Subject: benchtop peptide synthesizer

Hello,

We supply and maintain equipment for university chemistry groups. Many still couple peptides by hand, one amino acid at a time, and lose days to it. We want an automatic benchtop solid-phase peptide synthesizer that runs overnight, and we expect to place 50 a year.

It should hold three reaction vessels for syntheses of 0.05 to 0.25 mmol, with 0.1 kg of resin and solvent in them together. Up to twelve amino acids wait dry in 5 ml conical septum vials (body 16.7 mm, cap 22 mm, 0.25 kg for twelve filled). Solvents and reagents, mainly DMF and piperidine in DMF, come from GL45 laboratory bottles: one of 2 litres, three of 1 litre and two of 0.5 litre. Portions run from 3 to 12 ml in steps of 4 ml or less, and must repeat within 0.5 ml. The resin beads must not be ground up.

The bench space is 1000 mm wide, 650 mm deep with the doors shut, and 1150 mm high under a shelf. Two people have to lift it, so 60 kg dry is the limit. The bench has 120 V mains, of which it may draw 150 W, nitrogen at up to 10 bar and clean air at 4.1 bar, both in 1/4 inch tube. Our own control box drives it over RS-485.

Students will use it. A broken 2 litre bottle must stay inside the machine, and a leak must end the run. Opening the reaction space or pressing a stop button must halt motion and dosing, and a power cut must stop all flow of solvent. Reaction vessels must come out by hand. It will be assessed to IEC 61010-1.

Our groups pay from grants, so the build cost should stay under 15,000 dollars.

Regards

**Design reasoning**

**What has to be moved, and how much**

At 0.25 mmol, and 0.5 mmol per gram, a vessel holds 0.5 g of resin, which swells to about 3 ml. With a 14 ml portion on top that is 17 ml. I take a 96 mm glass column of 21 mm bore, with 27.7 ml between its stoppers, so there is room for gas bubbles.

Syringe pumps could move the liquids, but six reagents would share one wetted barrel and seal, and pump and selector valve cost money that I need elsewhere. Nitrogen is on the bench and has to blanket the bottles anyway, so it does the pushing: 0.3 bar on the bottles and 1 bar for transfers.

Dosing by time fails the 0.5 ml limit. As the 2 litre bottle empties, its level falls about 150 mm, which is 14 mbar of some 270 mbar driving pressure. That is 5 %, or 0.6 ml in 12 ml. So I measure by level. Each of two metering glasses has a 16 mm bore, 0.2 ml per mm, and light barriers every 15 mm give 2, 5, 8, 11 and 14 ml. A sixth barrier catches an overflow.

I put no valve in the bottles' liquid lines. Venting the bottle ends the dose, which saves six wetted valves. The price is some run-on, so the liquid tube is narrow, 0.8 mm bore, and the gas tube wide, 2.4 mm. I estimate 0.19 ml/s, about a minute for 12 ml, and at most 0.38 ml of run-on. The dose then falls through a drop valve into a closed transfer vessel, so the metering glass never sees the 1 bar.

**Fitting it on one metre of bench**

Bottles in one row lose at once: 611 mm of glass, a 330 mm chamber, and a regulator and stop button that stand out 144 mm make 1085 mm. Bottles on the roof would put 6 litres of solvent above the electrics. So they stand staggered in a low tray, 386 mm wide, at the left front. The chamber stands at the right front, and a cabinet 191 mm deep runs behind both. The body is 716 x 560 x 600 mm. A vial sampler beside it would add at least its 190 mm disc and pass the metre, so it goes on the chamber's roof, where the height limit leaves 550 mm.

Under the bottles lies a welded stainless pan. It holds 5.7 litres less 2.2 for the standing bottles, so 3.5 litres. A leak sensor on its floor takes the controller's last input, as the pan would otherwise hide up to 3.5 litres. It drops in through a 38 mm hole in the plate round the bottles, and its lead enters the cabinet 150 mm above the bench, clear of the pan when that is lifted out. Two shallower trays lie under the joints in chamber and cabinet, each with a leak sensor too. A partition keeps the valves away from the electrics, and a fan holds the electrical side at the higher pressure.

**Mixing without grinding**

A stirrer would mill the beads, and bubbling alone leaves resin on the upper glass. I turn the vessels over and back. Each has its middle on the axis, so even if all 0.1 kg lies at one end the torque is 0.1 x 9.81 x 0.048 = 0.05 N m. The pneumatic rack and pinion actuator gives 1.5 N m. The rest is for the holder's own offset from the axis, and for the shaft wiper and six tube loops, whose drag I can't calculate. A geared motor would need a driver of its own, and air is on the bench anyway. The air valve has a pressure centre, so without power both sides of the actuator stay loaded and the swing stops.

The holder hangs from the cabinet wall on a 12 mm shaft in two 6001 bearings, 64 mm apart. A 4 mm plate, 140 mm square, spreads the load over the 1.5 mm wall.

**Reaching twelve vials**

Twelve more bottle lines would need twelve more valves and metering ports. A gantry needs two or three long axes. A carousel needs one rotation and one short stroke: the vials hang by their caps in a 4 mm disc on a 50 mm radius, under a fixed needle.

The needle goes down 65 mm. A 20 mm cylinder with a 6 mm rod has 286 mm² of area, so 117 N at 4.1 bar. Less 14 N of seal friction and a return spring of 23 N raised and 51 N down, 80 N is left at the top and 52 N at the bottom. A screw drive would leave the needle in the vial after a power cut; the spring lifts it out. A 1.6 mm needle for liquid runs inside a 2.5 mm one for gas, so the septum closes on one round stem. It also strikes with 80 N where students load vials, so needle and carousel need a guard of steel and glass, switched like the door.

The 80 N bears on a ledge 2.5 mm wide under the cap: 80 / 153 mm² = 0.5 MPa. At 50 mm it also tips the spindle with 4 N m, or 62 N at each bearing. The same housing and bearings serve as in the inverter, and a bush in the sampler's arm steadies the spindle's top.

Disc and vials have about 0.0019 kg m² of inertia. Reaching 90 degrees per second in 0.05 s takes 0.06 N m; the stepper gives 0.8 N m through a 3 to 1 belt. The ratio is there for resolution: a 1.8 degree motor step becomes 0.5 mm at the vial.

**Keeping gas and power in check**

If the regulator fails open on 10 bar, a 0.6 mm restrictor in the inlet passes about 32 l/min. The relief valve blows off 40 l/min at 1.35 bar, below the valves' 1.4 and the glass's 1.5 bar. Unpowered gas valves vent the bottles. Door switch and stop button each hold two relays in series, which cut valves and motor.

Twelve coils at 175 mA, the stepper at 1.5 A, twenty sensors and the fan take 4.1 A at 24 V, about 100 W. A 150 W supply covers it.

**Making fifty a year**

Fifty sets a year and the cost aim rule out moulds. The housing is 1.5 mm steel, laser-cut, bent and powder-coated, so every panel has open flanges and screws into clinch nuts. At 2 mm the panels would add roughly 10 kg and use up most of what the mass limit leaves. Inner plates are 5052 aluminium. Trays are 1 mm 304 with welded ends. Shafts, hubs and PTFE stoppers are turned from bar; manifolds are milled from flat bar, aluminium for dry nitrogen and PP for vented vapour. Valves, actuator, motor, glass and fittings are bought. Eight feet rated 9 kg carry 72 kg if they share the load evenly. 60 kg and 6 litres leave only 6 kg of that, so each foot's share must be worked out, and stronger feet fitted where it passes 9 kg.

Tubes and leads pass the partition in grommets, and the mains cord crosses the valve bay unbroken. The tubes to the inverter hang in slack loops.

Assembly starts with base, valve tray and cabinet. Shelves, metering glass and inverter follow, then the hood with its post, the belt, lid and chamber front, then carousel and sampler. Valve plate and electrics panel are built on the bench and go in from the rear. Each gas or liquid valve comes off on its own foot by two screws. A metering glass drops 20 mm, slides 30 mm aside and leaves by the door.

**Check against the brief**

- Width 860, depth 573 and height 1004 mm over regulator, stop button, hinges and raised needle: met without the covers, which must keep within the 77 mm of depth and 146 mm of height left.
- Mass: 45 kg dry by estimate, to be weighed. The covers and glass door named here must fit in the 15 kg left.
- Three vessels, twelve vials, six bottles and the two payloads: met. So is the scale: 0.25 mmol needs 17 of a vessel's 27.7 ml, or 22.8 when gas lifts it, and at 0.05 mmol a 5 ml portion covers the 0.6 ml of swollen resin.
- Portions of 2 to 14 ml in 3 ml steps: met. Repeatability: 0.38 ml of run-on by estimate, to be tested.
- Resin wear, the inverter's drag and overnight running: to be tested.
- Broken 2 litre bottle: missed. The pan's 3.5 litres hold what runs down, but at 0.3 bar a jet leaves at √(2 x 30,000 / 944) = 8 m/s and clears the low rim. The tray needs a closed cover of steel and glass that drains into the pan and is switched like the door, to be tested with a jet.
- Leak ends the run: missed on the roof, where the needle's joints have no tray. The needle guard needs a floor that drains to the pan. The sensors in the pan and the other two trays are to be tested.
- Door and stop: partly missed. Carousel and inverter lose their drive, and dosing ends after the run-on, all to be tested; but the spring still lifts the needle by up to 65 mm. A valve that traps its air would halt it, but could leave it down in a vial, under pressure: may it rise behind its guard after a stop?
- Power cut: partly missed. The bottles vent, which ends their flow, but the unpowered valves leave the first transfer vessel open to the waste outlet, 16 mm below its dip tube, so part of a 14 ml dose can still run out before the check valve in the vessel's vent, which lets no air in, holds back the rest. A normally closed valve in the waste line must stop that, also when door or stop button cuts the valves; to be tested.
- Vessels out by hand: met, with screw caps and thumb screws.
- 120 V and 150 W: met, about 120 W at the plug if the supply is 85 % efficient.
- Nitrogen, air and RS-485 connections: met, with 1/4 inch unions rated 10 bar and a four-pin socket.
- IEC 61010-1: to be tested. Earth straps join supply, base, lid and rear covers.
- Cost: not costed, so the 15,000 dollars aren't shown; the parts list must be priced before release. Bent sheet, gas instead of pumps and the missing bottle valves serve it.

DMF attacks the acrylic door, so splashes must be wiped off. Once cracked, it no longer shields students from solvent at 1 bar, so it must become toughened glass. That can't be drilled as near its edge as hinges and catch need, so a stainless frame must carry them, with hinges worked out for the new weight.

Some weak spots stay open. The valve tray holds only 0.75 litre and relies on its sensor, which must first prove itself with a real leak. The return spring stops 9 mm short of solid with a fatigue margin I put at 1.2, so it needs a life test. The carousel has no encoder: a sensor counts a hole at each station from the home slot, and the firmware, which isn't in the model yet, must check that count before each needle stroke.

The model that follows doesn't have these changes yet. Bottle cover, needle guard, glass door and waste valve must be in it before we release it, and we need your answer on the needle.

design.py (build123d, millimetres) builds the pieces and their assembly, and ends with product, the parts list, where each made piece names the folder of its shop programs. Its other words: bodies: what moves as one, the first standing still; joins: how the copies of a body hold; joints: a tree, each at 0 in the pose drawn; holds_by: the pair that keeps a setting, or hand, or load; stops: copies that meet at the end of a range; couples: gears, screws, belts and cables; springs: their two ends; cables: drawn only; order: each copy with the way it comes from, and how far; show: about six seconds of the product at work; slack: loose by nature, but captive; yearly: how many are made in a year; spec: the ratings, loads, sizes and flows of such a product; drives: what moves each axis; tools: tool points with their payload. Part 1 of 5:

FILE: design.py
"""Benchtop peptide synthesizer: bottle tray, service cabinet, reaction chamber with inverter, and a vial sampler on the roof.

x runs from the back to the door, y from the left wall to the right wall, z up from the bench.
"""

import math

from build123d import *


X, Y, Z = Vector(1, 0, 0), Vector(0, 1, 0), Vector(0, 0, 1)
UP, DOWN = (Align.CENTER, Align.CENTER, Align.MIN), (Align.CENTER, Align.CENTER, Align.MAX)

# ---- threads and holes
PITCH = {2: 0.4, 2.5: 0.45, 3: 0.5, 4: 0.7, 5: 0.8, 6: 1, 6.35: 0.907, 9.73: 0.907}
TAP_DRILL = {2.5: 2.05, 3: 2.5, 4: 3.3, 5: 4.2, 6: 5, 6.35: 5.5, 9.73: 8.8}
CLEAR = {2.5: 2.9, 3: 3.4, 4: 4.5, 5: 5.5, 6: 6.6}
CLINCH_HOLE = {3: 4.2, 4: 5.4}
PORT, G18 = 6.35, 9.73  # 1/4-28 UNF liquid port; G1/8 gas port
PORT_DEEP, PORT_FLOOR, FITTING_H = 6.5, 8, 10  # thread and flat floor of a liquid port; a tube fitting above its port
TUBE, THIN, AIR, VENT_TUBE, WIRE, CORD = 3.2, 1.6, 4, 6.35, 2, 6.2  # 1/8 and 1/16 inch PTFE tube, gas tube, 1/4 inch vent tube, sensor lead, mains cord

# ---- housing
DEPTH, WIDTH, ROOF = 560, 716, 600
FOOT_H = 10
SHEET, ALU, PLATE = 1.5, 2, 4  # steel panels; inner aluminium sheet; aluminium plate
BEND = 2 * SHEET  # outside radius of a bend in the steel
EDGE_BREAK = 0.3  # a blank too large for the tumbler has its cut edges brushed to this radius before it is bent and coated; they are drawn square
FLOOR, UNDER_ROOF = FOOT_H + SHEET, ROOF - SHEET
CABINET, TRAY, RIM = 191, 386, 59  # front of the cabinet, right end of the tray, top of its rim
WALL = CABINET - SHEET  # inside of the cabinet's front wall
LIP, FLANGE, SEAM = 12, 20, 12.5  # rims and lips; screwed flanges and their screw line
MIDDLE = (TRAY + WIDTH) / 2  # of the chamber
COVER_H, COVER_Z = 270, (35, 306)  # rear covers
FEET = [(x, y) for x in (30, 160, DEPTH - 30) for y in (30, WIDTH - 30)] + [(x, WIDTH / 2) for x in (30, DEPTH - 30)]
GROMMET_S, GROMMET_L = (10, 7, 12), (20, 16, 23)  # hole, bore, flange
LID_PLAY = 0.7  # between the lid's skirts and the cabinet

# ---- partition between the cabinet's wet bay and its dry bay
PARTITION_Y, PARTITION_FLANGE, PARTITION_STUDS, PARTITION_SCREWS = 388, 18, (40, 195, 420, 575), (50, 130)
PARTITION_WAYS = {"sampler": (92, 572), "metering": (90, 544), "gas coils": (140, 330), "air": (76, 228), "vessels": (90, 200), "liquid coils": (140, 100)}  # x, z of the grommets
CORD_WAY, AIR_SLOTS, AIR_SLOT = (32, 560), (95, 490), (50, 4)
FAN_AT, FAN_S, FAN_T, FAN_P, FAN_BORE, GRILLE_PITCH = (95, 110), 60, 25, 50, 57, 7  # x, z on the right wall; side, depth, screw square and duct of a 60 mm fan

# ---- door
DOOR_T, DOOR_R, DOOR_GAP = 6, 24, 2
DOOR_LOW, DOOR_HIGH, HINGE_Y = 63, 556, 668
DOOR_MID = (DOOR_LOW + DOOR_HIGH) / 2
HINGE_Z = (DOOR_MID - 175, DOOR_MID + 175)
JAMB_X, JAMB_W = DEPTH - DOOR_T - 0.5, 14
PULL_Y, PULL_D, PULL_HOLE, PULL_RIM, PULL_DEEP = 430, 57, 48, 3, 14
MAGNET_Y, MAGNET_D, MAGNET_T = 394, 10, 5  # flush outside, 1 short of the inner face: the door opens with about 15 N
JAMB_TOP, DOOR_SWITCH_Z, DOOR_SWITCH_GAP, DOOR_SWITCH_SIZE = 520, 538, 2, (28, 10, 6)  # above the jamb, a magnet on the door stands in front of its switch
DOOR_SWITCH_SPACER = 12  # plastic under the switch keeps it off the steel wall, which would draw the magnet's field away
STIFFENER_T, STIFFENER_LEG, STIFFENER_OVER = 3, 70, 45  # angle behind the hinges

# ---- tray: each bottle is diameter, height, top of the straight wall
LITRE_2, LITRE_1, LITRE_HALF, TRANSFER = (136, 260, 150), (101, 225, 135), (86, 176, 100), (56, 100, 55)
BOTTLES = [(466, 92, LITRE_2), (263, 70, LITRE_1), (360, 168, LITRE_1), (474, 225, LITRE_HALF), (268, 246, LITRE_1), (474, 325, LITRE_HALF)]
WELL_PLAY, DRIP_HOLE_AT, DRIP_HOLE = 3, (327, 77), 5
PAN, PAN_T, PAN_TOP = (CABINET + 1.5, DEPTH - LIP - 1, LIP + 0.5, TRAY - 1), 1, RIM - 3  # x, x, y, y of the spill pan under the wells; it holds 3.5 l beside the bottles
PAN_FLOOR, PAN_SIZE = FLOOR + PAN_T, (PAN[1] - PAN[0], PAN[3] - PAN[2], PAN_TOP - FLOOR)
GL45, GL32, GL25 = (45, 30, 54, 25, 34), (32, 22, 41, 24, 20), (25, 18, 33, 19, 15)  # thread, bore; the cap's diameter, height and aperture
INSERT_RIM, INSERT_TOP, INSERT_PORT_R = 3, 11, 8.5
RIM_UNDER = 3  # a stopper's rim is so much less across than the neck's thread, and passes the crests of a DIN 168 cap (42.7, 29.5 and 22.7)
NECK_PLAY = 1.5  # between a neck ring and its shelf, so that the cap tightens on the stopper alone

# ---- drip trays under the solvent's joints, each with a leak sensor on its floor
CHAMBER_TRAY = (PAN_SIZE[0], 264, 20)  # length, width, height; it holds 1.7 l, and passes the door
VALVE_TRAY, VALVE_TRAY_AT = (377, 157, 14), (92, 198)  # it holds 0.75 l, and is mopped out from the rear
LEAK_D, LEAK_H, LEAK_LEAD_Z, LEAK_SENSOR_AT = 20, 12, 7, ((60, 320), (210, MIDDLE), (240, 355))  # the third stands in the spill pan
PAN_SENSOR_HOLE_AT, PAN_SENSOR_HOLE = (234, 355), 38  # in the well plate: the pan's sensor drops through it, and its lead comes up beside it
PAN_WAY_X, PAN_WAY_Z = 176, 150  # the lead runs between wall and valve plate, and enters above the pan's way out

# ---- panel behind the tray, left wall and right wall
GAUGE_Y, GAUGE_Z, GAUGE_D = (68, 142), 519, 40
LINE_Y, LINE_Z, PARK_Z = [44 + 49.5 * k for k in range(7)], 474, 422
N2_IN, AIR_IN, VENT_OUT, WASTE_OUT, CORD_IN = (70, 525), (122, 525), (66, 271), (30, 32), (76, 302)  # x, z
PARK_D, PARK_T, PARK_PORTS, PARK_SCREWS = 22, 12, 11, 14  # the block that shuts both tubes of the spare line, as wide as its two ports need
BULKHEAD_D, BULKHEAD_OUT, BULKHEAD_IN = 12, 14, 17
REGULATOR, REGULATOR_FLANGE, REGULATOR_PCD, REGULATOR_KNOB, REGULATOR_OUT = (59, 397), 78, 68, 46, 105
FUSE_AT, ROCKER_AT, EARTH_AT, STOP_AT, LINK_AT = (32, 555), (66, 555), (102, 555), (150, 555), (36, 270)  # x, z on the right wall
BOND_AT, LID_BOND_AT, BASE_BOND_AT, COVER_BOND_Y = (102, 505), (102, 660), (102, 660), 660  # studs of the earth straps
CORD_CLIP_Z, CORD_CLIP_Y = 450, 590  # on the left rear flange, and on the electrics panel

# ---- chamber
VALVE_D, VALVE_COIL, VALVE_H, VALVE_PORT, VALVE_SCREWS = 25.4, 28, 42, 35, 17.5  # PTFE solenoid valve
VALVE_REACH = VALVE_D / 2 + FITTING_H
VESSEL_X, VESSEL_Y = CABINET + ALU + VALVE_PORT, (MIDDLE - 85, MIDDLE + 85)
SHELF_LOW, SHELF_HIGH, SHELF_D, SHELF_W, SHELF_SCREWS = 125, 499, 89, 286, (-115, 0, 115)
METER_D, METER_L, METER_STEM = 20, 160, 6
FERRULE_D, FERRULE_H, FERRULE_SEAT, FERRULE_ANGLE, FERRULE_NOSE = 5.2, 2.5, 1.5, 60, 3.6  # round each tube in a metering vessel's stopper: its body, the depth of its seat, its cone
FERRULE_PLATE_T, FERRULE_WAY = 3, 3.4  # the plate's seats have the ferrules' cone, and end in a hole that clears the tube
METER_CAP_LIFT = FERRULE_H - FERRULE_SEAT + FERRULE_PLATE_T  # the cap presses on the ferrules' cones through the plate, which stays 1 clear of the stopper
METER_LIP = SHELF_HIGH + GL32[3] - 2 * INSERT_RIM - METER_CAP_LIFT
METER_DROP, METER_ASIDE = 20, 30  # without its cap, a metering vessel drops out of its shelf, and slides out of its light barriers toward the middle
RAIL_Z, RAIL_L, RAIL_W, RAIL_T, RAIL_SCREWS, RAIL_ASIDE, LEAD_ASIDE = METER_LIP - METER_L + 64, 114, 14, 20, 100, 25, 42
LEVELS = [-37.5 + 15 * k for k in range(6)]  # doses of 2, 5, 8, 11 and 14 ml, and the overflow
FORK_W, FORK_GAP, FORK_ARM, FORK_EAR, FORK_BEAM, FORK_GROOVE = 9.8, 24, 6, 4, 4, 10  # light barrier round the glass: liquid bends its beam, which lies 4 off the axis, by 14 degrees
FORK_SEAT = VESSEL_X - CABINET - FORK_GAP / 2 - FORK_ARM  # floor of its groove in the rail
SENSOR_L = 35
DROP_Z, DROP_ASIDE = 240, 20  # a drop valve stands off its vessel's axis, so that the tube between them has slack
METER_WAY_Z, TRANSFER_WAY_Z, LEAD_WAY_Z = 552, 195, 342
RIGHT_WAY_Y, RIGHT_WAY_Z, LEAK_WAY_AT = 686, (410, 436), (457, 72)  # small grommets for the right vessel's leads, and for the leak sensor's

# ---- bearing housing of carousel and inverter: two 6001 bearings on a 12 mm shaft
SHAFT, RUNNING = 12, 0.03
BEARING_D, BEARING_W = 28, 8
HOUSING_D, HOUSING_L, HOUSING_BORE_L, HOUSING_LIP, HOUSING_PCD = 50, 78, 72, 23, 39
GROOVE_D, GROOVE_W = 11.5, 1.1  # DIN 471
FLAT = SHAFT / 2 - 0.5  # where set screws bear

# ---- inverter
INVERTER_X, INVERTER_Z = WALL - PLATE, 257
DOUBLER, DOUBLER_SCREWS = 140, 120  # spreads the bearing housing's load over the wall
REACTOR_X, REACTOR_PITCH, REACTOR_L = 353, 38, 96
HOLDER_W, HOLDER_T, HOLDER_TOP, HOLDER_ENDS, HOLDER_SCREWS = 62, 14, -3, (-85, 58), (-79, -65)
HOLDER_GROOVE, THUMB_SCREW_Z = (27.6, 9.5, 11.5), 5  # root, from, to: an O-ring keeps each vessel from dropping when its screw is eased
WIPER_D, WIPER_T, RETAINER_T, POST_L, COUPLING_L = 28, 2, 5, 40, 30
ACTUATOR, ACTUATOR_SCREWS, ACTUATOR_PILOT = (130, 63, 30), 50, 25
INVERTER_SHAFT = (-110.5, 95.5)  # its ends, from the housing's open face
LOOP_Y = 45  # where the vessels' tubes pass the wall, each side of the shaft
SPARE_WAY_Y, SPARE_WAY_Z = -39, -35  # a spare grommet, from the shaft

# ---- carousel
POST_X, POST_Y = 325, 560
DISC_D, DISC_Z, VIALS, VIAL_R, VIAL_HOLE, INDEX_R, INDEX_HOLE = 190, 680, 12, 50, 17, 82, 8  # 5 ml conical screw-cap tubes, 16.7 x 60, hang in it by their septum caps of 22: a ledge of 2.5 against 0.15 of side play
HUB_D, HUB_H, HUB_PILOT, HUB_SCREW_R = 40, 14, 20, 15
KNOB_D, KNOB_Z, KNOB_H, KNOB_BORE_L, KNOB_SCREW_Z = 30, 742, 42, 30, 10
PULLEY_Z, SPINDLE_TOP, SPINDLE_STEP = 570, 770, 586
MOTOR_Z, BELT_WAY = 562, (32, 15)
BELT_Z = PULLEY_Z + 11.5
MOTOR_SLIDE = (-2, 6)  # toward the spindle; at 4 the belt passes the small pulley's flange
DRIVE_PLATE, GUARD_W, GUARD_H = (-128, 40, 62), 90, 31  # ends and half width; belt guard

# ---- sampler arm, about the spindle's axis
ARM_Z, ARM_W, ARM_H, ARM_ENDS, NOSE_X, NOSE_H = 702, 62, 23, (-165, 32), -30, 38
ARM_SCREWS, ARM_SCREW_Z, TIE_BAR_Z, TIE_BAR_D = (-156, -119), 10, 695, 10
NOTCH_L, NOTCH_W = 28, 24  # way for the tubes
CHEEK_T, CHEEK_H, CHEEK_X, CHEEK_FOOT, CHEEK_LEAN, CHEEK_FOOT_SCREWS = 8, 127, (-168, -102), (-131, -89), 9, (-122, -99)
CHEEK_CHIN = 61
STRIPPER_W, STRIPPER_Z, STRIPPER_TOP, STRIPPER_SCREWS = 34, 698, 719, (-9, 9)
LID_WAY_X = 92

# ---- needle cylinder
NEEDLE_X, STROKE = POST_X - VIAL_R, 65
BARREL_D, BARREL_Z, BARREL_L, BORE, BARREL_SCREW, BARREL_SCREW_R = 30, 722, 126, 20, 2.5, 12.5
BARREL_PORT_Z, REED_SLOT, REED_HEAD = 116, (4, 11.5, 30), (6, 2)  # T-slot: width of its neck, floor, start; width and height of its head
REED_L, REED_H, REED_PLAY, REED_SCREW = 20, 4, 0.2, 7
HEAD_T, HEAD_SPIGOT = 8, 6
HEAD_Z = BARREL_Z + BARREL_L
PISTON_H, SPRING_SEAT, SPRING_FLOOR, SPRING_PILOT_TOP = 18, 6, 2, 6  # the spring's seats on piston and needle guide, and the top of the guide's pilot
PISTON_Z = HEAD_Z - HEAD_SPIGOT - PISTON_H
ROD_D, ROD_BORE, ROD_PLAY, YOKE_TOP = 6, 3.4, 0.05, 982
NEEDLE_HUB_L, NEEDLE_HUB_D, NEEDLE_HUB_TOP = 12, 8, 20  # stem, head and whole length; the two needles are soldered in it, and are changed with it
ROD_TOP = YOKE_TOP - NEEDLE_HUB_L
GUIDE_D, GUIDE_Y, GUIDE_BUSH, GUIDE_FLANGE = 4, 11, 5.5, 0.75
YOKE_H, YOKE_T, YOKE_ENDS, COLLAR_D = 26, 12, (-9, 17), 10
# The long needle runs inside the short one, so that the septum closes round one round stem; the gas passes between them
LONG_NEEDLE, SHORT_NEEDLE, NEEDLE_BEVEL = (THIN, 1, 701, 998), (2.5, 2, 746, YOKE_TOP), 60  # diameter, bore, tip, top
STUB_Z, STUB_X, STUB_L, SOLDER_PLAY = 15.5, 1.4, 12, 0.1  # the gas enters the hub's head from the side
SPRING_D, SPRING_WIRE, SPRING_COILS, SPRING_FREE = 18, 1.4, 20, 160  # shot-peened; 23 N raised and 51 N down, where it is 9 short of solid
SPRING_Z = BARREL_Z + SPRING_FLOOR
SPRING_L = PISTON_Z + SPRING_SEAT - SPRING_Z
BUSH_BORE, BUSH_L, BUSH_FLANGE, GUIDE_STEM = 10, 6, (14, 2), 10
ROD_RING, ROD_GLAND = (5.5, 1.5), (8.5, 2)  # bore and cord of the rod's O-ring; diameter and length of its gland under the bush: squeezed 13 %, filled 64 %
ROD_LEAD, ROD_LEAD_ANGLE, ROD_LEAD_R = 2, 15, 3  # the cone on each end of the rod starts well inside the O-ring's bore, and is rounded into the shank

# ---- valve plate
SPACER_L, VALVE_PLATE_T = 20, 3
VALVE_X = WALL - SPACER_L - VALVE_PLATE_T  # the face that the valves' feet stand on
VALVE_FOOT, VALVE_FOOT_SCREW = (44, 27), (17, 9)  # a valve comes off on its foot, by two screws that face the rear covers
VALVE_PLATE = (32, 382, 28, 448)  # y, y, z, z
VALVE_PLATE_STUDS = [(y, z) for y in (46, 374) for z in (40, 195, 436)]
BOTTLE_BANK, TRANSFER_BANK, BANK_PITCH, BANK_GAP = (200, 372), (120, 232), 34, 56  # y, z of the gas valves at 0.3 and at 1 bar
LONG_PORTS, SHORT_PORTS, MANIFOLD_PITCH, MANIFOLD_END, MANIFOLD_INSET = 8, 4, 22, 18, 21
MANIFOLD_W, MANIFOLD_H, GALLERY_Z, MANIFOLD_WAY = 20, 35, 20, 2.5
LIQUID_ROWS, LIQUID_PITCH = ((62, 128), (84.5, 66)), 45
LOW_REGULATOR_AT, ISLAND_AT, UNIT_SCREWS = (240, 272), (315, 255), 22

# ---- electrics
PILLAR_D, PILLAR_L = 10, 120
PANEL_X = WALL - PILLAR_L - ALU  # the face that the boards stand on
PANEL = (404, 692, 296, 522)  # y, y, z, z
PILLARS = [(y, z) for y in (412, 680) for z in (315, 503)]
SUPPLY_AT, BOARD_Y, CONTROLLER_Z, DRIVER_Z = (623, 392), 496, 466, (332, 388)
BOARD_T, BOARD_LIFT, BOARD_INSET, BOARD_HOLE, BOARD_R = 1.6, 8, 4.5, 3.2, 2
COIL_OHMS, COILS_ON, SENSOR_OHMS = 137, 12, 1200
CONTROLLER, DRIVER = (150, 92), (150, 52)
VALVE_PLUGS = [(-42 + 12 * k, y) for y in (20, -20) for k in range(8)]
DRIVER_PLUGS = {"power": (-68, 0), "in": (-56, 0), "out": (68, 0)}
SENSOR_ROW, FAN_OHMS = 10, 300
SENSOR_PLUGS = [(-54 + 12 * k, y) for y in (-29, -40) for k in range(SENSOR_ROW)]
CONTROLLER_PLUGS = {"supply": (-68, 28), "fan": (-59, 41), "door": (-14, 41), "stop": (-68, 13), "link": (-68, -3), "valve power": (-68, -21), "valve bus": (69, -10), "motor": (50, 40)}


# ================================================================ features that the pieces share
def at(x, y, z, up=Z, along=None):
    """A place whose z axis points along up."""
    return Location(Plane((x, y, z), along or (Y if abs(up.X) > 0.5 else X), up))


def lifted(places, height):
    return [place * Pos(0, 0, height) for place in places]


def behind(places, depth):
    """The same places on the far face of a wall, looking the other way."""
    return [place * Pos(0, 0, -depth) * Rot(180, 0, 0) for place in places]


def around(place, radius, count, start=45):
    return [place * Rot(0, 0, start + 360 * k / count) * Pos(radius, 0, 0) for k in range(count)]


def block(x0, x1, y0, y1, z0, z1, mode=Mode.ADD):
    with Locations((x0, y0, z0)):
        Box(x1 - x0, y1 - y0, z1 - z0, align=Align.MIN, mode=mode)


def disc(d, z0, z1, places=(Location(),), mode=Mode.ADD):
    with Locations(*lifted(places, z0)):
        Cylinder(d / 2, z1 - z0, align=UP, mode=mode)


def hexagon(flats, z0, z1, mode=Mode.ADD, turn=0):
    with BuildSketch(Plane.XY.offset(z0)) as section:
        RegularPolygon(flats / 2, 6, major_radius=False, rotation=turn)
    extrude(section.sketch, z1 - z0, mode=mode)


def turned(*profile):
    """Revolves an outline of (diameter, z) about z; a third number rounds that corner."""
    with BuildSketch(Plane.XZ) as section:
        Polygon(*[(p[0] / 2, p[1]) for p in profile], align=None)
        for d, z, radius in (p for p in profile if len(p) == 3):
            fillet(section.vertices().sort_by_distance((d / 2, z))[0], radius)
    revolve(section.sketch, Axis.Z)


def holes(d, places, depth=ALU + 0.5):
    with Locations(*places):
        Hole(d / 2, depth)


def tapped(d, places, depth, run_out=3):
    """Blind threads: the drill goes run_out pitches deeper than the tap."""
    disc(d, -depth, 0, places, Mode.SUBTRACT)
    disc(TAP_DRILL[d], -depth - run_out * PITCH[d], 0, places, Mode.SUBTRACT)


def liquid_ports(places):
    """1/4-28 flat-bottom ports: the floor is the seat of the fitting's ferrule."""
    disc(PORT, -PORT_DEEP, 0, places, Mode.SUBTRACT)
    disc(TAP_DRILL[PORT], -PORT_FLOOR, 0, places, Mode.SUBTRACT)


def fold(start, end, out, up, flange=0, t=SHEET):
    """A square bend of inside radius t along the outside corner start to end, with its flange. The sheet runs out to the corner, then up."""
    start, end = Vector(start), Vector(end)
    with BuildSketch(Plane(start, out, out.cross(up))) as section:
        with Locations((-2 * t, 2 * t)):
            Circle(2 * t)
            Circle(t, mode=Mode.SUBTRACT)
            Rectangle(2 * t, 2 * t, align=(Align.MIN, Align.MAX), mode=Mode.INTERSECT)
        if flange:
            with Locations((-t, 2 * t)):
                Rectangle(t, flange - 2 * t, align=Align.MIN)
    extrude(section.sketch, (end - start).length, dir=(end - start).normalized())


# ================================================================ where the pieces meet (z of each place points to the screw's head)
def on_left(x, z):
    return at(x, 0, z, -Y)


def on_right(x, z):
    return at(x, WIDTH, z, Y)


def on_front(y, z, along=None):
    return at(CABINET, y, z, X, along)


def on_valve_plate(y, z, along=Z):
    return at(VALVE_X, y, z, -X, along)


def on_panel(y, z, along=-Y):
    return at(PANEL_X, y, z, -X, along)


def on_partition(x, z):
    return at(x, PARTITION_Y + SHEET, z, Y)


def in_a_row(count, pitch):
    return [pitch * (k - (count - 1) / 2) for k in range(count)]


def manifold_length(ports):
    return MANIFOLD_PITCH * (ports - 1) + 2 * MANIFOLD_END


def manifold_screws(ports):
    return manifold_length(ports) - 2 * MANIFOLD_INSET


def pair(place, span):
    return [place * Pos(side * span / 2, 0, 0) for side in (-1, 1)]


def corners(place, size):
    return [place * Pos(i * (size[0] / 2 - BOARD_INSET), j * (size[1] / 2 - BOARD_INSET), 0) for i in (-1, 1) for j in (-1, 1)]


ACROSS, ALONG, UPRIGHT = (60, 260, WIDTH - 260, WIDTH - 60), (240, 370, 500), (90, 300, 540)  # screw spacing
SIDES = (SEAM, WIDTH - SEAM)
FOOT_STUDS = [at(x, y, FLOOR, -Z) for x, y in FEET]  # flush with the floor, on which the pan lies
CABINET_FOOT_SEAM = [at(CABINET - SEAM, y, FLOOR, -Z) for y in ACROSS]
CABINET_REAR_SEAM = [at(2 * SHEET, y, 25, -X) for y in SIDES]
LID_TOP_SEAM = [at(CABINET - SEAM, y, UNDER_ROOF) for y in ACROSS]
LID_REAR_SEAM = [at(SHEET, y, ROOF - 13, -X) for y in SIDES]
COVER_SCREWS = [(y, z) for y in SIDES for z in (25, COVER_H - 25)]
COVER_SEAM = [at(SHEET, y, low + z, -X) for low in COVER_Z for y, z in COVER_SCREWS]
HOOD_FOOT_SEAM = [at(x, TRAY + SEAM, FLOOR, -Z) for x in ALONG]
HOOD_REAR_SEAM = [on_front(TRAY + SEAM, z) for z in UPRIGHT] + [on_front(MIDDLE + side * 115, ROOF - 18) for side in (-1, 1)]
SIDE_FOOT_SEAM = [at(x, WIDTH - SEAM, RIM) for x in ALONG]
SIDE_REAR_SEAM = [on_front(WIDTH - SEAM, z) for z in UPRIGHT]
ROOF_SEAM = [at(x, WIDTH - SEAM, UNDER_ROOF) for x in ALONG] + [at(DEPTH - SEAM, MIDDLE + side * 110, UNDER_ROOF) for side in (-1, 1)]
SHELF_SEAM = [on_front(MIDDLE + y, z + SEAM) for z in (SHELF_LOW, SHELF_HIGH) for y in SHELF_SCREWS]
BRACKET_SEAM = [at(WALL, POST_Y + side * 20, MOTOR_Z - 21, X) for side in (-1, 1)]
REGULATOR_HOLES = around(Location(), REGULATOR_PCD / 2, 3, 30)
REGULATOR_SEAM = [on_left(*REGULATOR) * hole for hole in REGULATOR_HOLES]
HINGE_HALF = 12.5  # of the hinge's screw square
FRAME_HINGE_SEAM, DOOR_HINGE_SEAM = [[at(DEPTH, HINGE_Y + side * HINGE_HALF, z + k * HINGE_HALF, X) for z in HINGE_Z for k in (-1, 1)] for side in (1, -1)]
STIFFENER_SEAM = [on_right(DEPTH - STIFFENER_LEG + SEAM, z) for z in (DOOR_MID, *[hinge + k * 30 for hinge in HINGE_Z for k in (-1, 1)])]
LID_BOND, COVER_BOND = at(*LID_BOND_AT, ROOF, -Z, Y), at(0, COVER_BOND_Y, COVER_H / 2, X, Z)  # z runs along the stud
BASE_BOND = at(*BASE_BOND_AT, FOOT_H)
STUDS = [at(CABINET, y, z, -X) for y, z in VALVE_PLATE_STUDS + PILLARS]
CLIP_STUDS = [at(SHEET, SEAM, CORD_CLIP_Z, X, -Y), at(PANEL_X + SEAM, CORD_CLIP_Y, PANEL[3] - ALU)]
PARTITION_SEAM = [at(CABINET, TRAY + SEAM, z, -X) for z in PARTITION_STUDS]
PARTITION_FOOT_SEAM = [at(x, PARTITION_Y + SEAM, FLOOR, -Z) for x in PARTITION_SCREWS]
CROSSINGS, CORD_CROSSING = {name: on_partition(*p) for name, p in PARTITION_WAYS.items()}, on_partition(*CORD_WAY)
FAN_SEAM = around(on_right(*FAN_AT), FAN_P / math.sqrt(2), 4)
PARK = on_front(LINE_Y[-1], PARK_Z)
PARK_SEAM = pair(PARK * Rot(0, 0, 90), PARK_SCREWS)

POST, INVERTER = at(POST_X, POST_Y, ROOF), at(INVERTER_X, MIDDLE, INVERTER_Z, -X, Z)
WIPER = on_front(MIDDLE, INVERTER_Z)
DOUBLER_SEAM = around(WIPER, DOUBLER_SCREWS / math.sqrt(2), 4)
CHEEK_Y = (ARM_W + CHEEK_T) / 2
SAMPLER_FEET = around(Location(), HOUSING_PCD / 2, 4) + [Pos(x, side * CHEEK_Y, 0) for x in CHEEK_FOOT_SCREWS for side in (-1, 1)]
GUARD_SCREWS = [Pos(x, side * (DRIVE_PLATE[2] - 6), 0) for x in (DRIVE_PLATE[0] + 20, DRIVE_PLATE[1] - 20) for side in (-1, 1)]
RAILS = [on_front(y + side * RAIL_ASIDE, RAIL_Z, Z * -side) for y, side in zip(VESSEL_Y, (-1, 1))]  # their y axes point away from the glass
RAIL_SEAM = [p for rail in RAILS for p in pair(rail, RAIL_SCREWS)]
VALVE_FOOT_HOLES = [Pos(k * VALVE_FOOT_SCREW[0], k * VALVE_FOOT_SCREW[1], 0) for k in (-1, 1)]
DROP_FEET = [on_front(y + side * DROP_ASIDE, DROP_Z, Z) for y, side in zip(VESSEL_Y, (-1, 1))]
DROP_VALVES, DROP_SEAM = lifted(DROP_FEET, ALU), [foot * hole for foot in DROP_FEET for hole in VALVE_FOOT_HOLES]
LINE_WAYS = [on_front(y, LINE_Z) for y in LINE_Y]
TRANSFER_WAYS = [on_front(y, TRANSFER_WAY_Z) for y in VESSEL_Y]
LEFT_WAY, RIGHT_WAYS, LEAK_WAY = on_front(VESSEL_Y[0] - LEAD_ASIDE, LEAD_WAY_Z), [on_front(RIGHT_WAY_Y, z) for z in RIGHT_WAY_Z], on_front(*LEAK_WAY_AT)
PAN_WAY, PAN_CROSSING = on_front(LEAK_SENSOR_AT[2][1], PAN_WAY_Z), on_partition(PAN_WAY_X, PAN_WAY_Z)
METER_WAYS = [on_front(y, METER_WAY_Z) for y in VESSEL_Y]
LOOP_WAYS = [on_front(MIDDLE + side * LOOP_Y, INVERTER_Z) for side in (-1, 1)]
SPARE_WAY = on_front(MIDDLE + SPARE_WAY_Y, INVERTER_Z + SPARE_WAY_Z)
SMALL_WAYS, LARGE_WAYS = LINE_WAYS + TRANSFER_WAYS + RIGHT_WAYS + [SPARE_WAY, LEAK_WAY, PAN_WAY], METER_WAYS + LOOP_WAYS + [LEFT_WAY]
LID_WAY = at(LID_WAY_X, POST_Y, ROOF)

# A valve's normally open port lies at +x, its normally closed port at -x, the common port on its axis.
GAS_VALVES = lifted([on_valve_plate(y + dy, z, way) for (y, z), count, way in ((BOTTLE_BANK, LONG_PORTS, Z), (TRANSFER_BANK, 2, -Z)) for dy in in_a_row(count, BANK_PITCH)], ALU)
LIQUID_VALVES = lifted([on_valve_plate(y + LIQUID_PITCH * k, z) for y, z in LIQUID_ROWS for k in range(7)], ALU)
VALVE_FEET = lifted(GAS_VALVES + LIQUID_VALVES, -ALU)
MANIFOLDS = {name: (on_valve_plate(y, z + side * BANK_GAP, Y), ports) for name, (y, z), side, ports in (
    ("Nitrogen manifold", BOTTLE_BANK, -1, LONG_PORTS), ("Vent manifold", BOTTLE_BANK, 1, LONG_PORTS),
    ("Short nitrogen manifold", TRANSFER_BANK, 1, SHORT_PORTS), ("Short vent manifold", TRANSFER_BANK, -1, SHORT_PORTS))}
LOW_REGULATOR, ISLAND = on_valve_plate(*LOW_REGULATOR_AT, Y), on_valve_plate(*ISLAND_AT, Y)
VALVE_SEAM, UNIT_SEAM = [foot * hole for foot in VALVE_FEET for hole in VALVE_FOOT_HOLES], pair(LOW_REGULATOR, UNIT_SCREWS) + pair(ISLAND, UNIT_SCREWS)
MANIFOLD_SEAM = [p for place, ports in MANIFOLDS.values() for p in pair(place, manifold_screws(ports))]
SUPPLY = on_panel(*SUPPLY_AT, Z)
CONTROLLER_SEAT, DRIVER_SEATS = on_panel(BOARD_Y, CONTROLLER_Z), [on_panel(BOARD_Y, z) for z in DRIVER_Z]
BOARD_SEAM = corners(CONTROLLER_SEAT, CONTROLLER) + [p for seat in DRIVER_SEATS for p in corners(seat, DRIVER)]


# ================================================================ sheet metal
def make_base():
    """Floor of the whole machine; its left front is the bottle tray."""
    start, front, rear, relief = CABINET + 0.5, DEPTH - BEND, 2 * SHEET, DEPTH - LIP - 0.5
    with BuildPart() as base:
        block(rear + BEND, front, BEND, WIDTH - BEND, FOOT_H, FLOOR)
        fold((rear, 6, FOOT_H), (rear, WIDTH - 6, FOOT_H), -X, Z, 23)
        fold((DEPTH, BEND, FOOT_H), (DEPTH, WIDTH - BEND, FOOT_H), X, Z, RIM - FOOT_H - BEND)
        fold((DEPTH, BEND, RIM), (DEPTH, WIDTH - BEND, RIM), Z, -X, LIP)
        block(DEPTH - SHEET, DEPTH, 0, WIDTH, FOOT_H + BEND + 1, RIM - BEND - 1)  # the corners are butted; the pan inside holds a spill
        for y, inner, out, rim in ((0, 0, -Y, LIP), (WIDTH, WIDTH - SHEET, Y, FLANGE)):
            fold((start, y, FOOT_H), (relief, y, FOOT_H), out, Z, RIM - FOOT_H - BEND)  # ends short of the front lip, which the punch must clear
            fold((start, y, RIM), (relief, y, RIM), Z, -out, rim)
            block(relief, DEPTH - SHEET - 0.3, inner, inner + SHEET, FOOT_H + BEND + 1, RIM - BEND - 1)
        holes(CLEAR[4], CABINET_FOOT_SEAM + HOOD_FOOT_SEAM + PARTITION_FOOT_SEAM)
        holes(CLINCH_HOLE[4], CABINET_REAR_SEAM + SIDE_FOOT_SEAM)
        holes(4, FOOT_STUDS + [BASE_BOND])
    return base.part


def make_cabinet():
    """Front and both side walls of the service cabinet."""
    low, high = FLOOR + BEND, UNDER_ROOF - BEND
    with BuildPart() as cabinet:
        block(WALL, CABINET, BEND, WIDTH - BEND, low, high)
        for z, out in ((FLOOR, -Z), (UNDER_ROOF, Z)):
            fold((CABINET, 8, z), (CABINET, WIDTH - 8, z), out, -X, FLANGE)
        for y, out, inner in ((0, -Y, 0), (WIDTH, Y, WIDTH - SHEET)):
            fold((CABINET, y, low), (CABINET, y, high), out, -X, CABINET - SHEET - BEND)
            fold((SHEET, y, low), (SHEET, y, high), -X, -out, FLANGE)
            block(2 * SHEET + BEND, WALL - BEND, inner, inner + SHEET, FOOT_H, low)  # skirt over the base's edge
        # seams
        holes(CLEAR[4], CABINET_REAR_SEAM + BRACKET_SEAM)
        holes(CLINCH_HOLE[4], CABINET_FOOT_SEAM + LID_TOP_SEAM + LID_REAR_SEAM + COVER_SEAM + HOOD_REAR_SEAM + SIDE_REAR_SEAM + SHELF_SEAM + RAIL_SEAM + REGULATOR_SEAM)
        holes(4, STUDS + PARTITION_SEAM + [CLIP_STUDS[0], on_right(*EARTH_AT), on_right(*BOND_AT)])
        # behind the tray
        holes(GAUGE_D + 0.5, [on_front(y, GAUGE_Z) for y in GAUGE_Y])
        holes(CLEAR[3], PARK_SEAM)
        # ways for tubes and leads
        holes(GROMMET_S[0], SMALL_WAYS)
        holes(GROMMET_L[0], LARGE_WAYS)
        # behind the chamber
        holes(HOUSING_LIP, [WIPER])
        holes(CLEAR[4], around(WIPER, HOUSING_PCD / 2, 4) + DOUBLER_SEAM)
        holes(CLINCH_HOLE[3], DROP_SEAM)
        holes(CLEAR[6], [p for foot in DROP_FEET for p in pair(foot, VALVE_SCREWS)])  # for the heads of the screws under a valve
        extrude(belt_way(), -SHEET, both=True, mode=Mode.SUBTRACT)
        # side walls
        holes(BULKHEAD_D + 0.3, [on_left(*p) for p in (N2_IN, AIR_IN, VENT_OUT, WASTE_OUT, CORD_IN)] + [on_right(*FUSE_AT)])
        holes(51, [on_left(*REGULATOR)])
        holes(22.3, [on_right(*STOP_AT)])
        holes(16.2, [on_right(*LINK_AT)])
        with Locations(on_right(*ROCKER_AT)):
            Box(ROCKER_CUT_L, ROCKER_CUT_W, 2 * BEND, mode=Mode.SUBTRACT)
        holes(CLEAR[4], FAN_SEAM)
        with BuildSketch(Plane(on_right(*FAN_AT))):
            for x in in_a_row(FAN_BORE // GRILLE_PITCH, GRILLE_PITCH):
                with Locations((x, 0)):
                    SlotOverall(round(math.sqrt(FAN_BORE**2 - 4 * x**2)), AIR_SLOT[1], rotation=90)  # the fan's inlet
        extrude(amount=-SHEET, mode=Mode.SUBTRACT)
    return cabinet.part


def make_partition():
    """Walls the valves off from the electrics. The fan keeps the dry bay above the wet one in pressure, so air passes its slots toward the valves only."""
    rear, front, low, high, notch = SHEET + 1, WALL - BEND, FLOOR + BEND, UNDER_ROOF - 2, LIP + 1
    with BuildPart() as partition:
        block(rear, front, PARTITION_Y, PARTITION_Y + SHEET, low, high)
        for z0, z1 in ((low, COVER_Z[0] + 4), (COVER_Z[1] - 5, COVER_Z[1] + 4), (COVER_Z[1] + COVER_H - 4, COVER_Z[1] + COVER_H + 3)):
            block(rear, notch, PARTITION_Y, PARTITION_Y + SHEET, z0, z1, Mode.SUBTRACT)  # for the lips of base and rear covers
        fold((WALL, PARTITION_Y, low + 3), (WALL, PARTITION_Y, high - 3), X, Y, PARTITION_FLANGE)
        fold((notch, PARTITION_Y, FLOOR), (CABINET - FLANGE - 3, PARTITION_Y, FLOOR), -Z, Y, FLANGE)
        holes(CLEAR[4], lifted(PARTITION_SEAM, SHEET))
        holes(9, lifted(HOOD_REAR_SEAM[:len(UPRIGHT)], -SHEET))  # round the hood's clinch nuts
        holes(CLINCH_HOLE[4], PARTITION_FOOT_SEAM)
        holes(GROMMET_L[0], CROSSINGS.values())
        holes(GROMMET_S[0], [PAN_CROSSING])
        holes(BULKHEAD_D + 0.3, [CORD_CROSSING])
        with BuildSketch(Plane(on_partition(*AIR_SLOTS))):
            with GridLocations(14, 0, 10, 1):
                SlotOverall(*AIR_SLOT, rotation=90)
        extrude(amount=-SHEET, mode=Mode.SUBTRACT)
    return partition.part


def belt_way():
    with BuildSketch(Plane(on_front(POST_Y, BELT_Z))) as window:
        RectangleRounded(*BELT_WAY, 3)
    return window.sketch


def make_lid():
    left, right, front = -SHEET - LID_PLAY, WIDTH + SHEET + LID_PLAY, CABINET + SHEET + LID_PLAY
    with BuildPart() as lid:
        block(BEND, front - BEND, left + BEND, right - BEND, UNDER_ROOF, ROOF)
        for y, out in ((left, -Y), (right, Y)):
            fold((BEND, y, ROOF), (front - BEND, y, ROOF), out, -Z, LIP)
        fold((front, left + BEND, ROOF), (front, TRAY - 1, ROOF), X, -Z, LIP)
        fold((0, left + BEND, ROOF), (0, right - BEND, ROOF), -X, -Z, FLANGE + 2)
        holes(CLEAR[4], LID_TOP_SEAM + LID_REAR_SEAM)
        holes(GROMMET_L[0], [LID_WAY])
        holes(4, [LID_BOND])
    return lid.part


def make_rear_cover():
    with BuildPart() as cover:
        block(0, SHEET, 0, WIDTH, BEND, COVER_H - BEND)
        for z, out in ((0, -Z), (COVER_H, Z)):
            fold((0, FLANGE + 2, z), (0, WIDTH - FLANGE - 2, z), out, X, LIP)
        holes(CLEAR[4], [at(0, y, z, X) for y, z in COVER_SCREWS])
        holes(4, [COVER_BOND])
        with BuildSketch(Plane.YZ):
            with Locations((PARTITION_Y / 2, COVER_H / 2)):
                with GridLocations(14, 150, 14, 2):
                    SlotOverall(*AIR_SLOT, rotation=90)  # the fan's air leaves from the wet bay
        extrude(amount=SHEET, mode=Mode.SUBTRACT)
    return cover.part


def make_hood():
    """Left wall and roof of the chamber."""
    rear, low, high, jamb = CABINET + BEND, FLOOR + BEND, ROOF - BEND, JAMB_X - BEND
    with BuildPart() as hood:
        with BuildSketch(Plane.XZ.offset(-TRAY)):
            sill, head = DEPTH - LIP - 1, DOOR_HIGH + DOOR_GAP
            Polygon((rear, low), (sill, low), (sill, RIM + 1), (jamb, RIM + 1), (jamb, JAMB_TOP), (jamb - 1, JAMB_TOP), (jamb - 1, JAMB_TOP + 3), (JAMB_X, JAMB_TOP + 3), (JAMB_X, head),
                    (DEPTH, head), (DEPTH, high), (rear, high), align=None)
        extrude(amount=-SHEET)
        fold((JAMB_X, TRAY, DOOR_LOW), (JAMB_X, TRAY, JAMB_TOP), X, Y, JAMB_W)
        fold((CABINET, TRAY, low + 5), (CABINET, TRAY, high - 8), -X, Y, FLANGE)
        fold((rear + 5, TRAY, FLOOR), (sill, TRAY, FLOOR), -Z, Y, FLANGE)
        fold((rear, TRAY, ROOF), (DEPTH, TRAY, ROOF), Z, Y, WIDTH - TRAY)
        fold((CABINET, TRAY + FLANGE + 4, ROOF), (CABINET, WIDTH - FLANGE - 4, ROOF), -X, -Z, 32)
        extrude(belt_way(), BEND, both=True, mode=Mode.SUBTRACT)
        holes(CLINCH_HOLE[4], HOOD_FOOT_SEAM)
        holes(CLEAR[4], HOOD_REAR_SEAM + ROOF_SEAM + [POST * p for p in SAMPLER_FEET])
        holes(HOUSING_LIP, [POST])
    return hood.part


def make_chamber_front():
    """Right wall of the chamber with the door's frame."""
    rear, low, high, left = CABINET + BEND, RIM + BEND, UNDER_ROOF - BEND, TRAY + SHEET + 0.5
    edge, radius = HINGE_Y + DOOR_GAP / 2, DOOR_R + DOOR_GAP
    with BuildPart() as front:
        with BuildSketch(Plane.YZ.offset(DEPTH - SHEET)) as frame:
            toe, sill, head = edge - radius - 2, DOOR_LOW - DOOR_GAP, DOOR_HIGH + DOOR_GAP
            Polygon((toe, RIM), (WIDTH - BEND - 1, RIM), (WIDTH - BEND - 1, low), (WIDTH - BEND, low), (WIDTH - BEND, high), (left, high), (left, head), (edge, head), (edge, sill), (toe, sill), align=None)
            fillet([v for v in frame.vertices() if abs(v.X - edge) < 0.01], radius)
        extrude(amount=SHEET)
        fold((DEPTH, left + 3, UNDER_ROOF), (DEPTH, WIDTH - FLANGE - 3, UNDER_ROOF), Z, -X, FLANGE)
        fold((DEPTH, WIDTH, low), (DEPTH, WIDTH, high), Y, -X, DEPTH - rear)
        fold((CABINET, WIDTH, low + 3), (CABINET, WIDTH, high - 3), -X, -Y, FLANGE)
        for z, out in ((RIM, -Z), (UNDER_ROOF, Z)):
            fold((rear + 3, WIDTH, z), (DEPTH - 2 * BEND, WIDTH, z), out, -Y, FLANGE)
        holes(CLEAR[4], SIDE_FOOT_SEAM + SIDE_REAR_SEAM + FRAME_HINGE_SEAM + STIFFENER_SEAM)
        holes(CLINCH_HOLE[4], ROOF_SEAM)
    return front.part


def make_hinge_stiffener():
    """Takes the hinges' load round the corner into the right wall."""
    x, y, t, low, high = DEPTH - SHEET, WIDTH - SHEET, STIFFENER_T, HINGE_Z[0] - STIFFENER_OVER, HINGE_Z[1] + STIFFENER_OVER
    with BuildPart() as stiffener:
        block(x - t, x, HINGE_Y + 3, y - 2 * t, low, high)
        fold((x, y, low), (x, y, high), Y, -X, STIFFENER_LEG, t)
        holes(CLINCH_HOLE[4], FRAME_HINGE_SEAM + STIFFENER_SEAM, SHEET + t + 0.5)
    return stiffener.part


def make_pan(size):
    """Floor and both sides, about the middle of its underside; its two ends are welded on."""
    (length, width, height), t = size, PAN_T
    end, side = length / 2 - t, width / 2
    with BuildPart() as pan:
        block(-end, end, 2 * t - side, side - 2 * t, 0, t)
        for k in (-1, 1):
            fold((-end, k * side, 0), (end, k * side, 0), Y * k, Z, height, t)
    return pan.part


def make_end(size):
    with BuildPart() as end:
        with BuildSketch() as outline:
            Rectangle(*size[1:], align=(Align.CENTER, Align.MIN))
            fillet(outline.vertices().group_by(Axis.Y)[0], 2 * PAN_T)
        extrude(amount=PAN_T)
    return end.part


def make_spill_pan():
    return make_pan(PAN_SIZE)


def make_pan_end():
    return make_end(PAN_SIZE)


def make_chamber_tray():
    return make_pan(CHAMBER_TRAY)


def make_chamber_tray_end():
    return make_end(CHAMBER_TRAY)


def make_valve_tray():
    return make_pan(VALVE_TRAY)


def make_valve_tray_end():
    return make_end(VALVE_TRAY)


def make_well_plate():
    """Stands in the spill pan."""
    rear, front, left, right = PAN[0] + 2.5, PAN[1] - 2, PAN[2] + 2 * PAN_T, PAN[3] - 3
    with BuildPart() as plate:
        block(rear + BEND, front - BEND, left, right, RIM - SHEET, RIM)
        for x, out in ((rear, -X), (front, X)):
            fold((x, left, RIM), (x, right, RIM), out, -Z, RIM - PAN_FLOOR)
        for x, y, bottle in BOTTLES:
            holes(bottle[0] + WELL_PLAY, [at(x, y, RIM)])
        holes(DRIP_HOLE, [at(*DRIP_HOLE_AT, RIM)])
        holes(PAN_SENSOR_HOLE, [at(*PAN_SENSOR_HOLE_AT, RIM)])
    return plate.part


def make_shelf(neck):
    """Two vessels hang in it by their caps."""
    half = SHELF_W / 2
    with BuildPart() as shelf:
        block(BEND, SHELF_D - BEND, -half, half, -SHEET, 0)
        fold((0, -half, -SHEET), (0, half, -SHEET), -X, Z, FLANGE + 2)
        fold((SHELF_D, -half, 0), (SHELF_D, half, 0), X, -Z, 10)
        holes(CLEAR[4], [at(0, y, SEAM, X) for y in SHELF_SCREWS])
        holes(neck[0] + 1, [at(VESSEL_X - CABINET, y - MIDDLE, 0) for y in VESSEL_Y])
    return shelf.part


def make_upper_shelf():
    return make_shelf(GL32)


def make_lower_shelf():
    return make_shelf(GL45)


def make_door():
    """Lies about the hinge line: x toward the hinges, y up from the door's middle, the outer face at z = 0."""
    width, height = HINGE_Y - DOOR_GAP / 2 - TRAY, DOOR_HIGH - DOOR_LOW
    with BuildPart() as door:
        with BuildSketch() as outline:
            with Locations((-DOOR_GAP / 2, 0)):
                Rectangle(width, height, align=(Align.MAX, Align.CENTER))
            fillet(outline.vertices().group_by(Axis.X)[0], 2)
            fillet(outline.vertices().group_by(Axis.X)[-1], DOOR_R)
        extrude(amount=-DOOR_T)
        holes(CLEAR[4], [Pos(-HINGE_HALF, p.position.Z - DOOR_MID, 0) for p in DOOR_HINGE_SEAM], DOOR_T)
        holes(PULL_HOLE, [Pos(PULL_Y - HINGE_Y, 0, 0)], DOOR_T)
        holes(MAGNET_D + 0.2, [Pos(MAGNET_Y - HINGE_Y, 0, 0)], DOOR_T)
    return door.part


def make_valve_plate():
    y0, y1, z0, z1 = VALVE_PLATE
    with BuildPart() as plate:
        block(VALVE_X, VALVE_X + VALVE_PLATE_T, y0, y1, z0, z1)
        fillet(plate.edges().filter_by(Axis.X), 4)
        with BuildSketch(*[Plane(foot) for foot in VALVE_FEET]):
            SlotCenterToCenter(VALVE_SCREWS, 7)  # for the heads of the screws under a valve
        extrude(amount=-VALVE_PLATE_T, mode=Mode.SUBTRACT)
        holes(3, VALVE_SEAM, VALVE_PLATE_T)
        holes(CLEAR[3], UNIT_SEAM, VALVE_PLATE_T)
        holes(CLEAR[4], MANIFOLD_SEAM + [on_valve_plate(*p) for p in VALVE_PLATE_STUDS], VALVE_PLATE_T)
    return plate.part


def make_valve_foot():
    with BuildPart() as foot:
        with BuildSketch():
            RectangleRounded(*VALVE_FOOT, 3)
        extrude(amount=ALU)
        holes(CLEAR[3], pair(Location(), VALVE_SCREWS) + VALVE_FOOT_HOLES)
    return foot.part


def make_wall_doubler():
    with BuildPart() as doubler:
        with BuildSketch():
            RectangleRounded(DOUBLER, DOUBLER, 6)
        extrude(amount=PLATE)
        holes(HOUSING_LIP, [Location()], PLATE)
        holes(GROMMET_L[2] + 3, pair(Rot(0, 0, 90), 2 * LOOP_Y), PLATE)
        holes(GROMMET_S[2] + 3, [Pos(SPARE_WAY_Z, SPARE_WAY_Y, 0)], PLATE)
        holes(CLEAR[4], around(Location(), HOUSING_PCD / 2, 4), PLATE)
        holes(4, around(Location(), DOUBLER_SCREWS / math.sqrt(2), 4), PLATE)
    return doubler.part


def make_electrics_panel():
    y0, y1, z0, z1 = PANEL
    face = PANEL_X + ALU
    with BuildPart() as panel:
        block(PANEL_X, face, y0, y1, z0 + 2 * ALU, z1 - 2 * ALU)
        fold((face, y0, z0), (face, y1, z0), -Z, -X, 14, ALU)
        fold((PANEL_X, y0, z1), (PANEL_X, y1, z1), Z, X, FLANGE, ALU)
        holes(4, lifted(CLIP_STUDS[1:], ALU))
        holes(CLINCH_HOLE[3], BOARD_SEAM)
        holes(CLEAR[3], [SUPPLY * Pos(x, y, 0) for x, y in PSU_HOLES])
        holes(CLEAR[4], [on_panel(*p) for p in PILLARS])
    return panel.part

def make_motor_bracket():
    """About the motor's face; the slots let the belt on, and tension it."""
    wall, half, slide = WALL - POST_X + BELT_C, 30, MOTOR_SLIDE[1] - MOTOR_SLIDE[0]
    with BuildPart() as bracket:
        block(-28, wall - 2 * ALU, -half, half, 0, ALU)
        fold((wall, -half, ALU), (wall, half, ALU), X, -Z, 35, ALU)
        with BuildSketch():
            with Locations((sum(MOTOR_SLIDE) / 2, 0)):
                SlotCenterToCenter(slide, STEPPER_PILOT + 0.5)
                with GridLocations(STEPPER_P, STEPPER_P, 2, 2):
                    SlotCenterToCenter(slide, CLEAR[3])
        extrude(amount=ALU, mode=Mode.SUBTRACT)
        holes(CLINCH_HOLE[4], [at(wall, p.position.Y - POST_Y, p.position.Z - MOTOR_Z, X) for p in BRACKET_SEAM])
    return bracket.part


def make_drive_plate():
    """Stiffens the roof under the post and the arm's cheeks."""
    x0, x1, half = DRIVE_PLATE
    with BuildPart() as plate:
        with BuildSketch():
            with Locations(((x0 + x1) / 2, 0)):
                RectangleRounded(x1 - x0, 2 * half, 4)
        extrude(amount=-PLATE)
        holes(HOUSING_LIP, [Location()], PLATE)
        holes(CLEAR[4], SAMPLER_FEET, PLATE)
        holes(3, GUARD_SCREWS, PLATE)
    return plate.part


def make_belt_guard():
    x0, x1, half = DRIVE_PLATE
    side, bend = GUARD_W / 2, 2 * ALU
    with BuildPart() as guard:
        block(x0, x1, bend - side, side - bend, -GUARD_H, ALU - GUARD_H)
        for k in (-1, 1):
            fold((x0, k * side, -GUARD_H), (x1, k * side, -GUARD_H), Y * k, Z, GUARD_H - bend, ALU)
            fold((x0, k * (side - ALU), 0), (x1, k * (side - ALU), 0), Z, Y * k, half - side + ALU, ALU)
        fold((x1 + bend, 1 + bend - side, -GUARD_H), (x1 + bend, side - bend - 1, -GUARD_H), X, Z, GUARD_H, ALU)
        holes(CLEAR[3], GUARD_SCREWS)
    return guard.part


POST_SINK = 9.2  # for ISO 10642 M4


def make_actuator_plate():
    with BuildPart() as plate:
        with BuildSketch():
            RectangleRounded(46, ACTUATOR_SCREWS + 18, 6)
        extrude(amount=PLATE)
        holes(ACTUATOR_PILOT + 0.2, [Location()], PLATE)
        holes(CLEAR[5], pair(Rot(0, 0, 90), ACTUATOR_SCREWS), PLATE)
        with Locations(*around(Pos(0, 0, PLATE), HOUSING_PCD / 2, 4)):
            CounterSinkHole(CLEAR[4] / 2, POST_SINK / 2, counter_sink_angle=90)
    return plate.part


def make_carousel_disc():
    with BuildPart() as carousel:
        with BuildSketch():
            Circle(DISC_D / 2)
            Circle(HUB_PILOT / 2, mode=Mode.SUBTRACT)
            with PolarLocations(VIAL_R, VIALS):
                Circle(VIAL_HOLE / 2, mode=Mode.SUBTRACT)
            with PolarLocations(INDEX_R, VIALS):
                Circle(INDEX_HOLE / 2, mode=Mode.SUBTRACT)  # the sensor counts the stations by these
            with Locations((-INDEX_R, 0)):
                SlotOverall(2.5 * INDEX_HOLE, INDEX_HOLE + 1, rotation=90, mode=Mode.SUBTRACT)  # home
        extrude(amount=PLATE)
        holes(3, around(Location(), HUB_SCREW_R, 3, 60), PLATE)
    return carousel.part


def make_stripper():
    """Holds the vial down while the needles leave its septum."""
    half, side = STRIPPER_W / 2, ARM_W / 2 + SHEET
    with BuildPart() as stripper:
        block(-half, half, BEND - side, side - BEND, 0, SHEET)
        for k in (-1, 1):
            fold((-half, k * side, 0), (half, k * side, 0), Y * k, Z, STRIPPER_TOP - STRIPPER_Z)
            holes(CLEAR[3], [at(x, k * side, ARM_Z + ARM_SCREW_Z - STRIPPER_Z, Y * k) for x in STRIPPER_SCREWS])
        holes(7, [Location()])
    return stripper.part


def make_board(size):
    with BuildPart() as board:
        with BuildSketch():
            RectangleRounded(*size, BOARD_R)
        extrude(amount=BOARD_T)
        holes(BOARD_HOLE, corners(Location(), size))
    return board.part


def make_controller_board():
    return make_board(CONTROLLER)


def make_valve_driver_board():
    return make_board(DRIVER)


# ================================================================ turned pieces: outlines are (diameter, z)
HOUSING_TAP, BARREL_TAP = 12, 10
HOUSING_PROFILE = [(BEARING_D + 1, 0), (HOUSING_D - 1, 0), (HOUSING_D, 0.5), (HOUSING_D, HOUSING_L - 0.5), (HOUSING_D - 1, HOUSING_L), (HOUSING_LIP, HOUSING_L),
                   (HOUSING_LIP, HOUSING_BORE_L), (BEARING_D, HOUSING_BORE_L), (BEARING_D, 0.5)]
HOUSING_HOLES = around(Rot(180, 0, 0), HOUSING_PCD / 2, 4) + around(Pos(0, 0, HOUSING_L), HOUSING_PCD / 2, 4)


def make_bearing_housing():
    with BuildPart() as housing:
        turned(*HOUSING_PROFILE)
        tapped(4, HOUSING_HOLES, HOUSING_TAP)
    return housing.part


SPACER_D, SPACER_BORE, SPACER_H = BEARING_D - 0.2, 24, HOUSING_BORE_L - 2 * BEARING_W


def make_bearing_spacer():
    with BuildPart() as spacer:
        turned((SPACER_BORE, 0), (SPACER_D - 0.6, 0), (SPACER_D, 0.3), (SPACER_D, SPACER_H - 0.3), (SPACER_D - 0.6, SPACER_H), (SPACER_BORE, SPACER_H))
    return spacer.part


GROOVES = (-GROOVE_W, HOUSING_BORE_L)  # lower edges; both shafts have z = 0 at the housing's open face


def circlip_grooves():
    for z in GROOVES:
        disc(SHAFT + 1, z, z + GROOVE_W, mode=Mode.SUBTRACT)
        disc(GROOVE_D, z, z + GROOVE_W)


SPINDLE_ENDS, SPINDLE_SHOULDER, SPINDLE_RUN, PULLEY_SEAT = (PULLEY_Z - 1 - ROOF, SPINDLE_TOP - ROOF), SPINDLE_STEP - ROOF, ARM_Z - ROOF, 8
HUB_SCREW_Z = DISC_Z + PLATE + HUB_H / 2
SPINDLE_FLATS = [(SPINDLE_ENDS[0] + 4, 8, PULLEY_SEAT / 2 - 0.5), (HUB_SCREW_Z - ROOF, 8, FLAT), (KNOB_Z + KNOB_SCREW_Z - ROOF, 8, FLAT)]  # middle, length, height


def make_spindle():
    low, top = SPINDLE_ENDS
    with BuildPart() as spindle:
        turned((0, low), (PULLEY_SEAT - 1, low), (PULLEY_SEAT, low + 0.5), (PULLEY_SEAT, SPINDLE_SHOULDER), (SHAFT - 1, SPINDLE_SHOULDER), (SHAFT, SPINDLE_SHOULDER + 0.5), (SHAFT, SPINDLE_RUN),
               (SHAFT - RUNNING, SPINDLE_RUN), (SHAFT - RUNNING, top - 0.5), (SHAFT - 1, top), (0, top))
        circlip_grooves()
        for z, length, height in SPINDLE_FLATS:
            block(height, SHAFT, -SHAFT, SHAFT, z - length / 2, z + length / 2, Mode.SUBTRACT)
    return spindle.part


TONGUE = INVERTER_X - REACTOR_X - HOLDER_ENDS[0] + 1  # where the holder's seat ends on the shaft
TONGUE_SCREWS = [INVERTER_X - REACTOR_X - x for x in HOLDER_SCREWS]
COUPLING_Z, SHAFT_RUN = HOUSING_L + 4.5, -GROOVE_W
COUPLING_FLAT = (COUPLING_Z + 6, 8, FLAT)


def make_inverter_shaft():
    front, rear = INVERTER_SHAFT
    with BuildPart() as shaft:
        turned((0, front), (SHAFT - 1, front), (SHAFT - RUNNING, front + 0.5), (SHAFT - RUNNING, SHAFT_RUN), (SHAFT, SHAFT_RUN), (SHAFT, rear - 0.5), (SHAFT - 1, rear), (0, rear))
        circlip_grooves()
        block(-SHAFT, HOLDER_TOP, -SHAFT, SHAFT, front, TONGUE, Mode.SUBTRACT)
        holes(4, [at(0, 0, z, X) for z in TONGUE_SCREWS], SHAFT)
        z, length, height = COUPLING_FLAT
        block(-SHAFT, -height, -SHAFT, SHAFT, z - length / 2, z + length / 2, Mode.SUBTRACT)
    return shaft.part


def make_wiper():
    with BuildPart() as wiper:
        turned((SHAFT, 0), (WIPER_D, 0), (WIPER_D, WIPER_T), (SHAFT + 1, WIPER_T), (SHAFT, WIPER_T - 0.5))
    return wiper.part


def make_wiper_retainer():
    """The housing's screws clamp through it; the wiper floats in its recess."""
    recess, floor = WIPER_D + 0.4, WIPER_T + 0.1
    with BuildPart() as retainer:
        turned((recess + 0.6, 0), (HOUSING_D, 0), (HOUSING_D, RETAINER_T - 0.5), (HOUSING_D - 1, RETAINER_T), (SHAFT + 1, RETAINER_T), (SHAFT + 1, floor), (recess, floor), (recess, 0.3))
        holes(CLEAR[4], around(Location(), HOUSING_PCD / 2, 4), RETAINER_T)
    return retainer.part


HUB_SPIGOT, HUB_SINK = PLATE - 0.5, 6
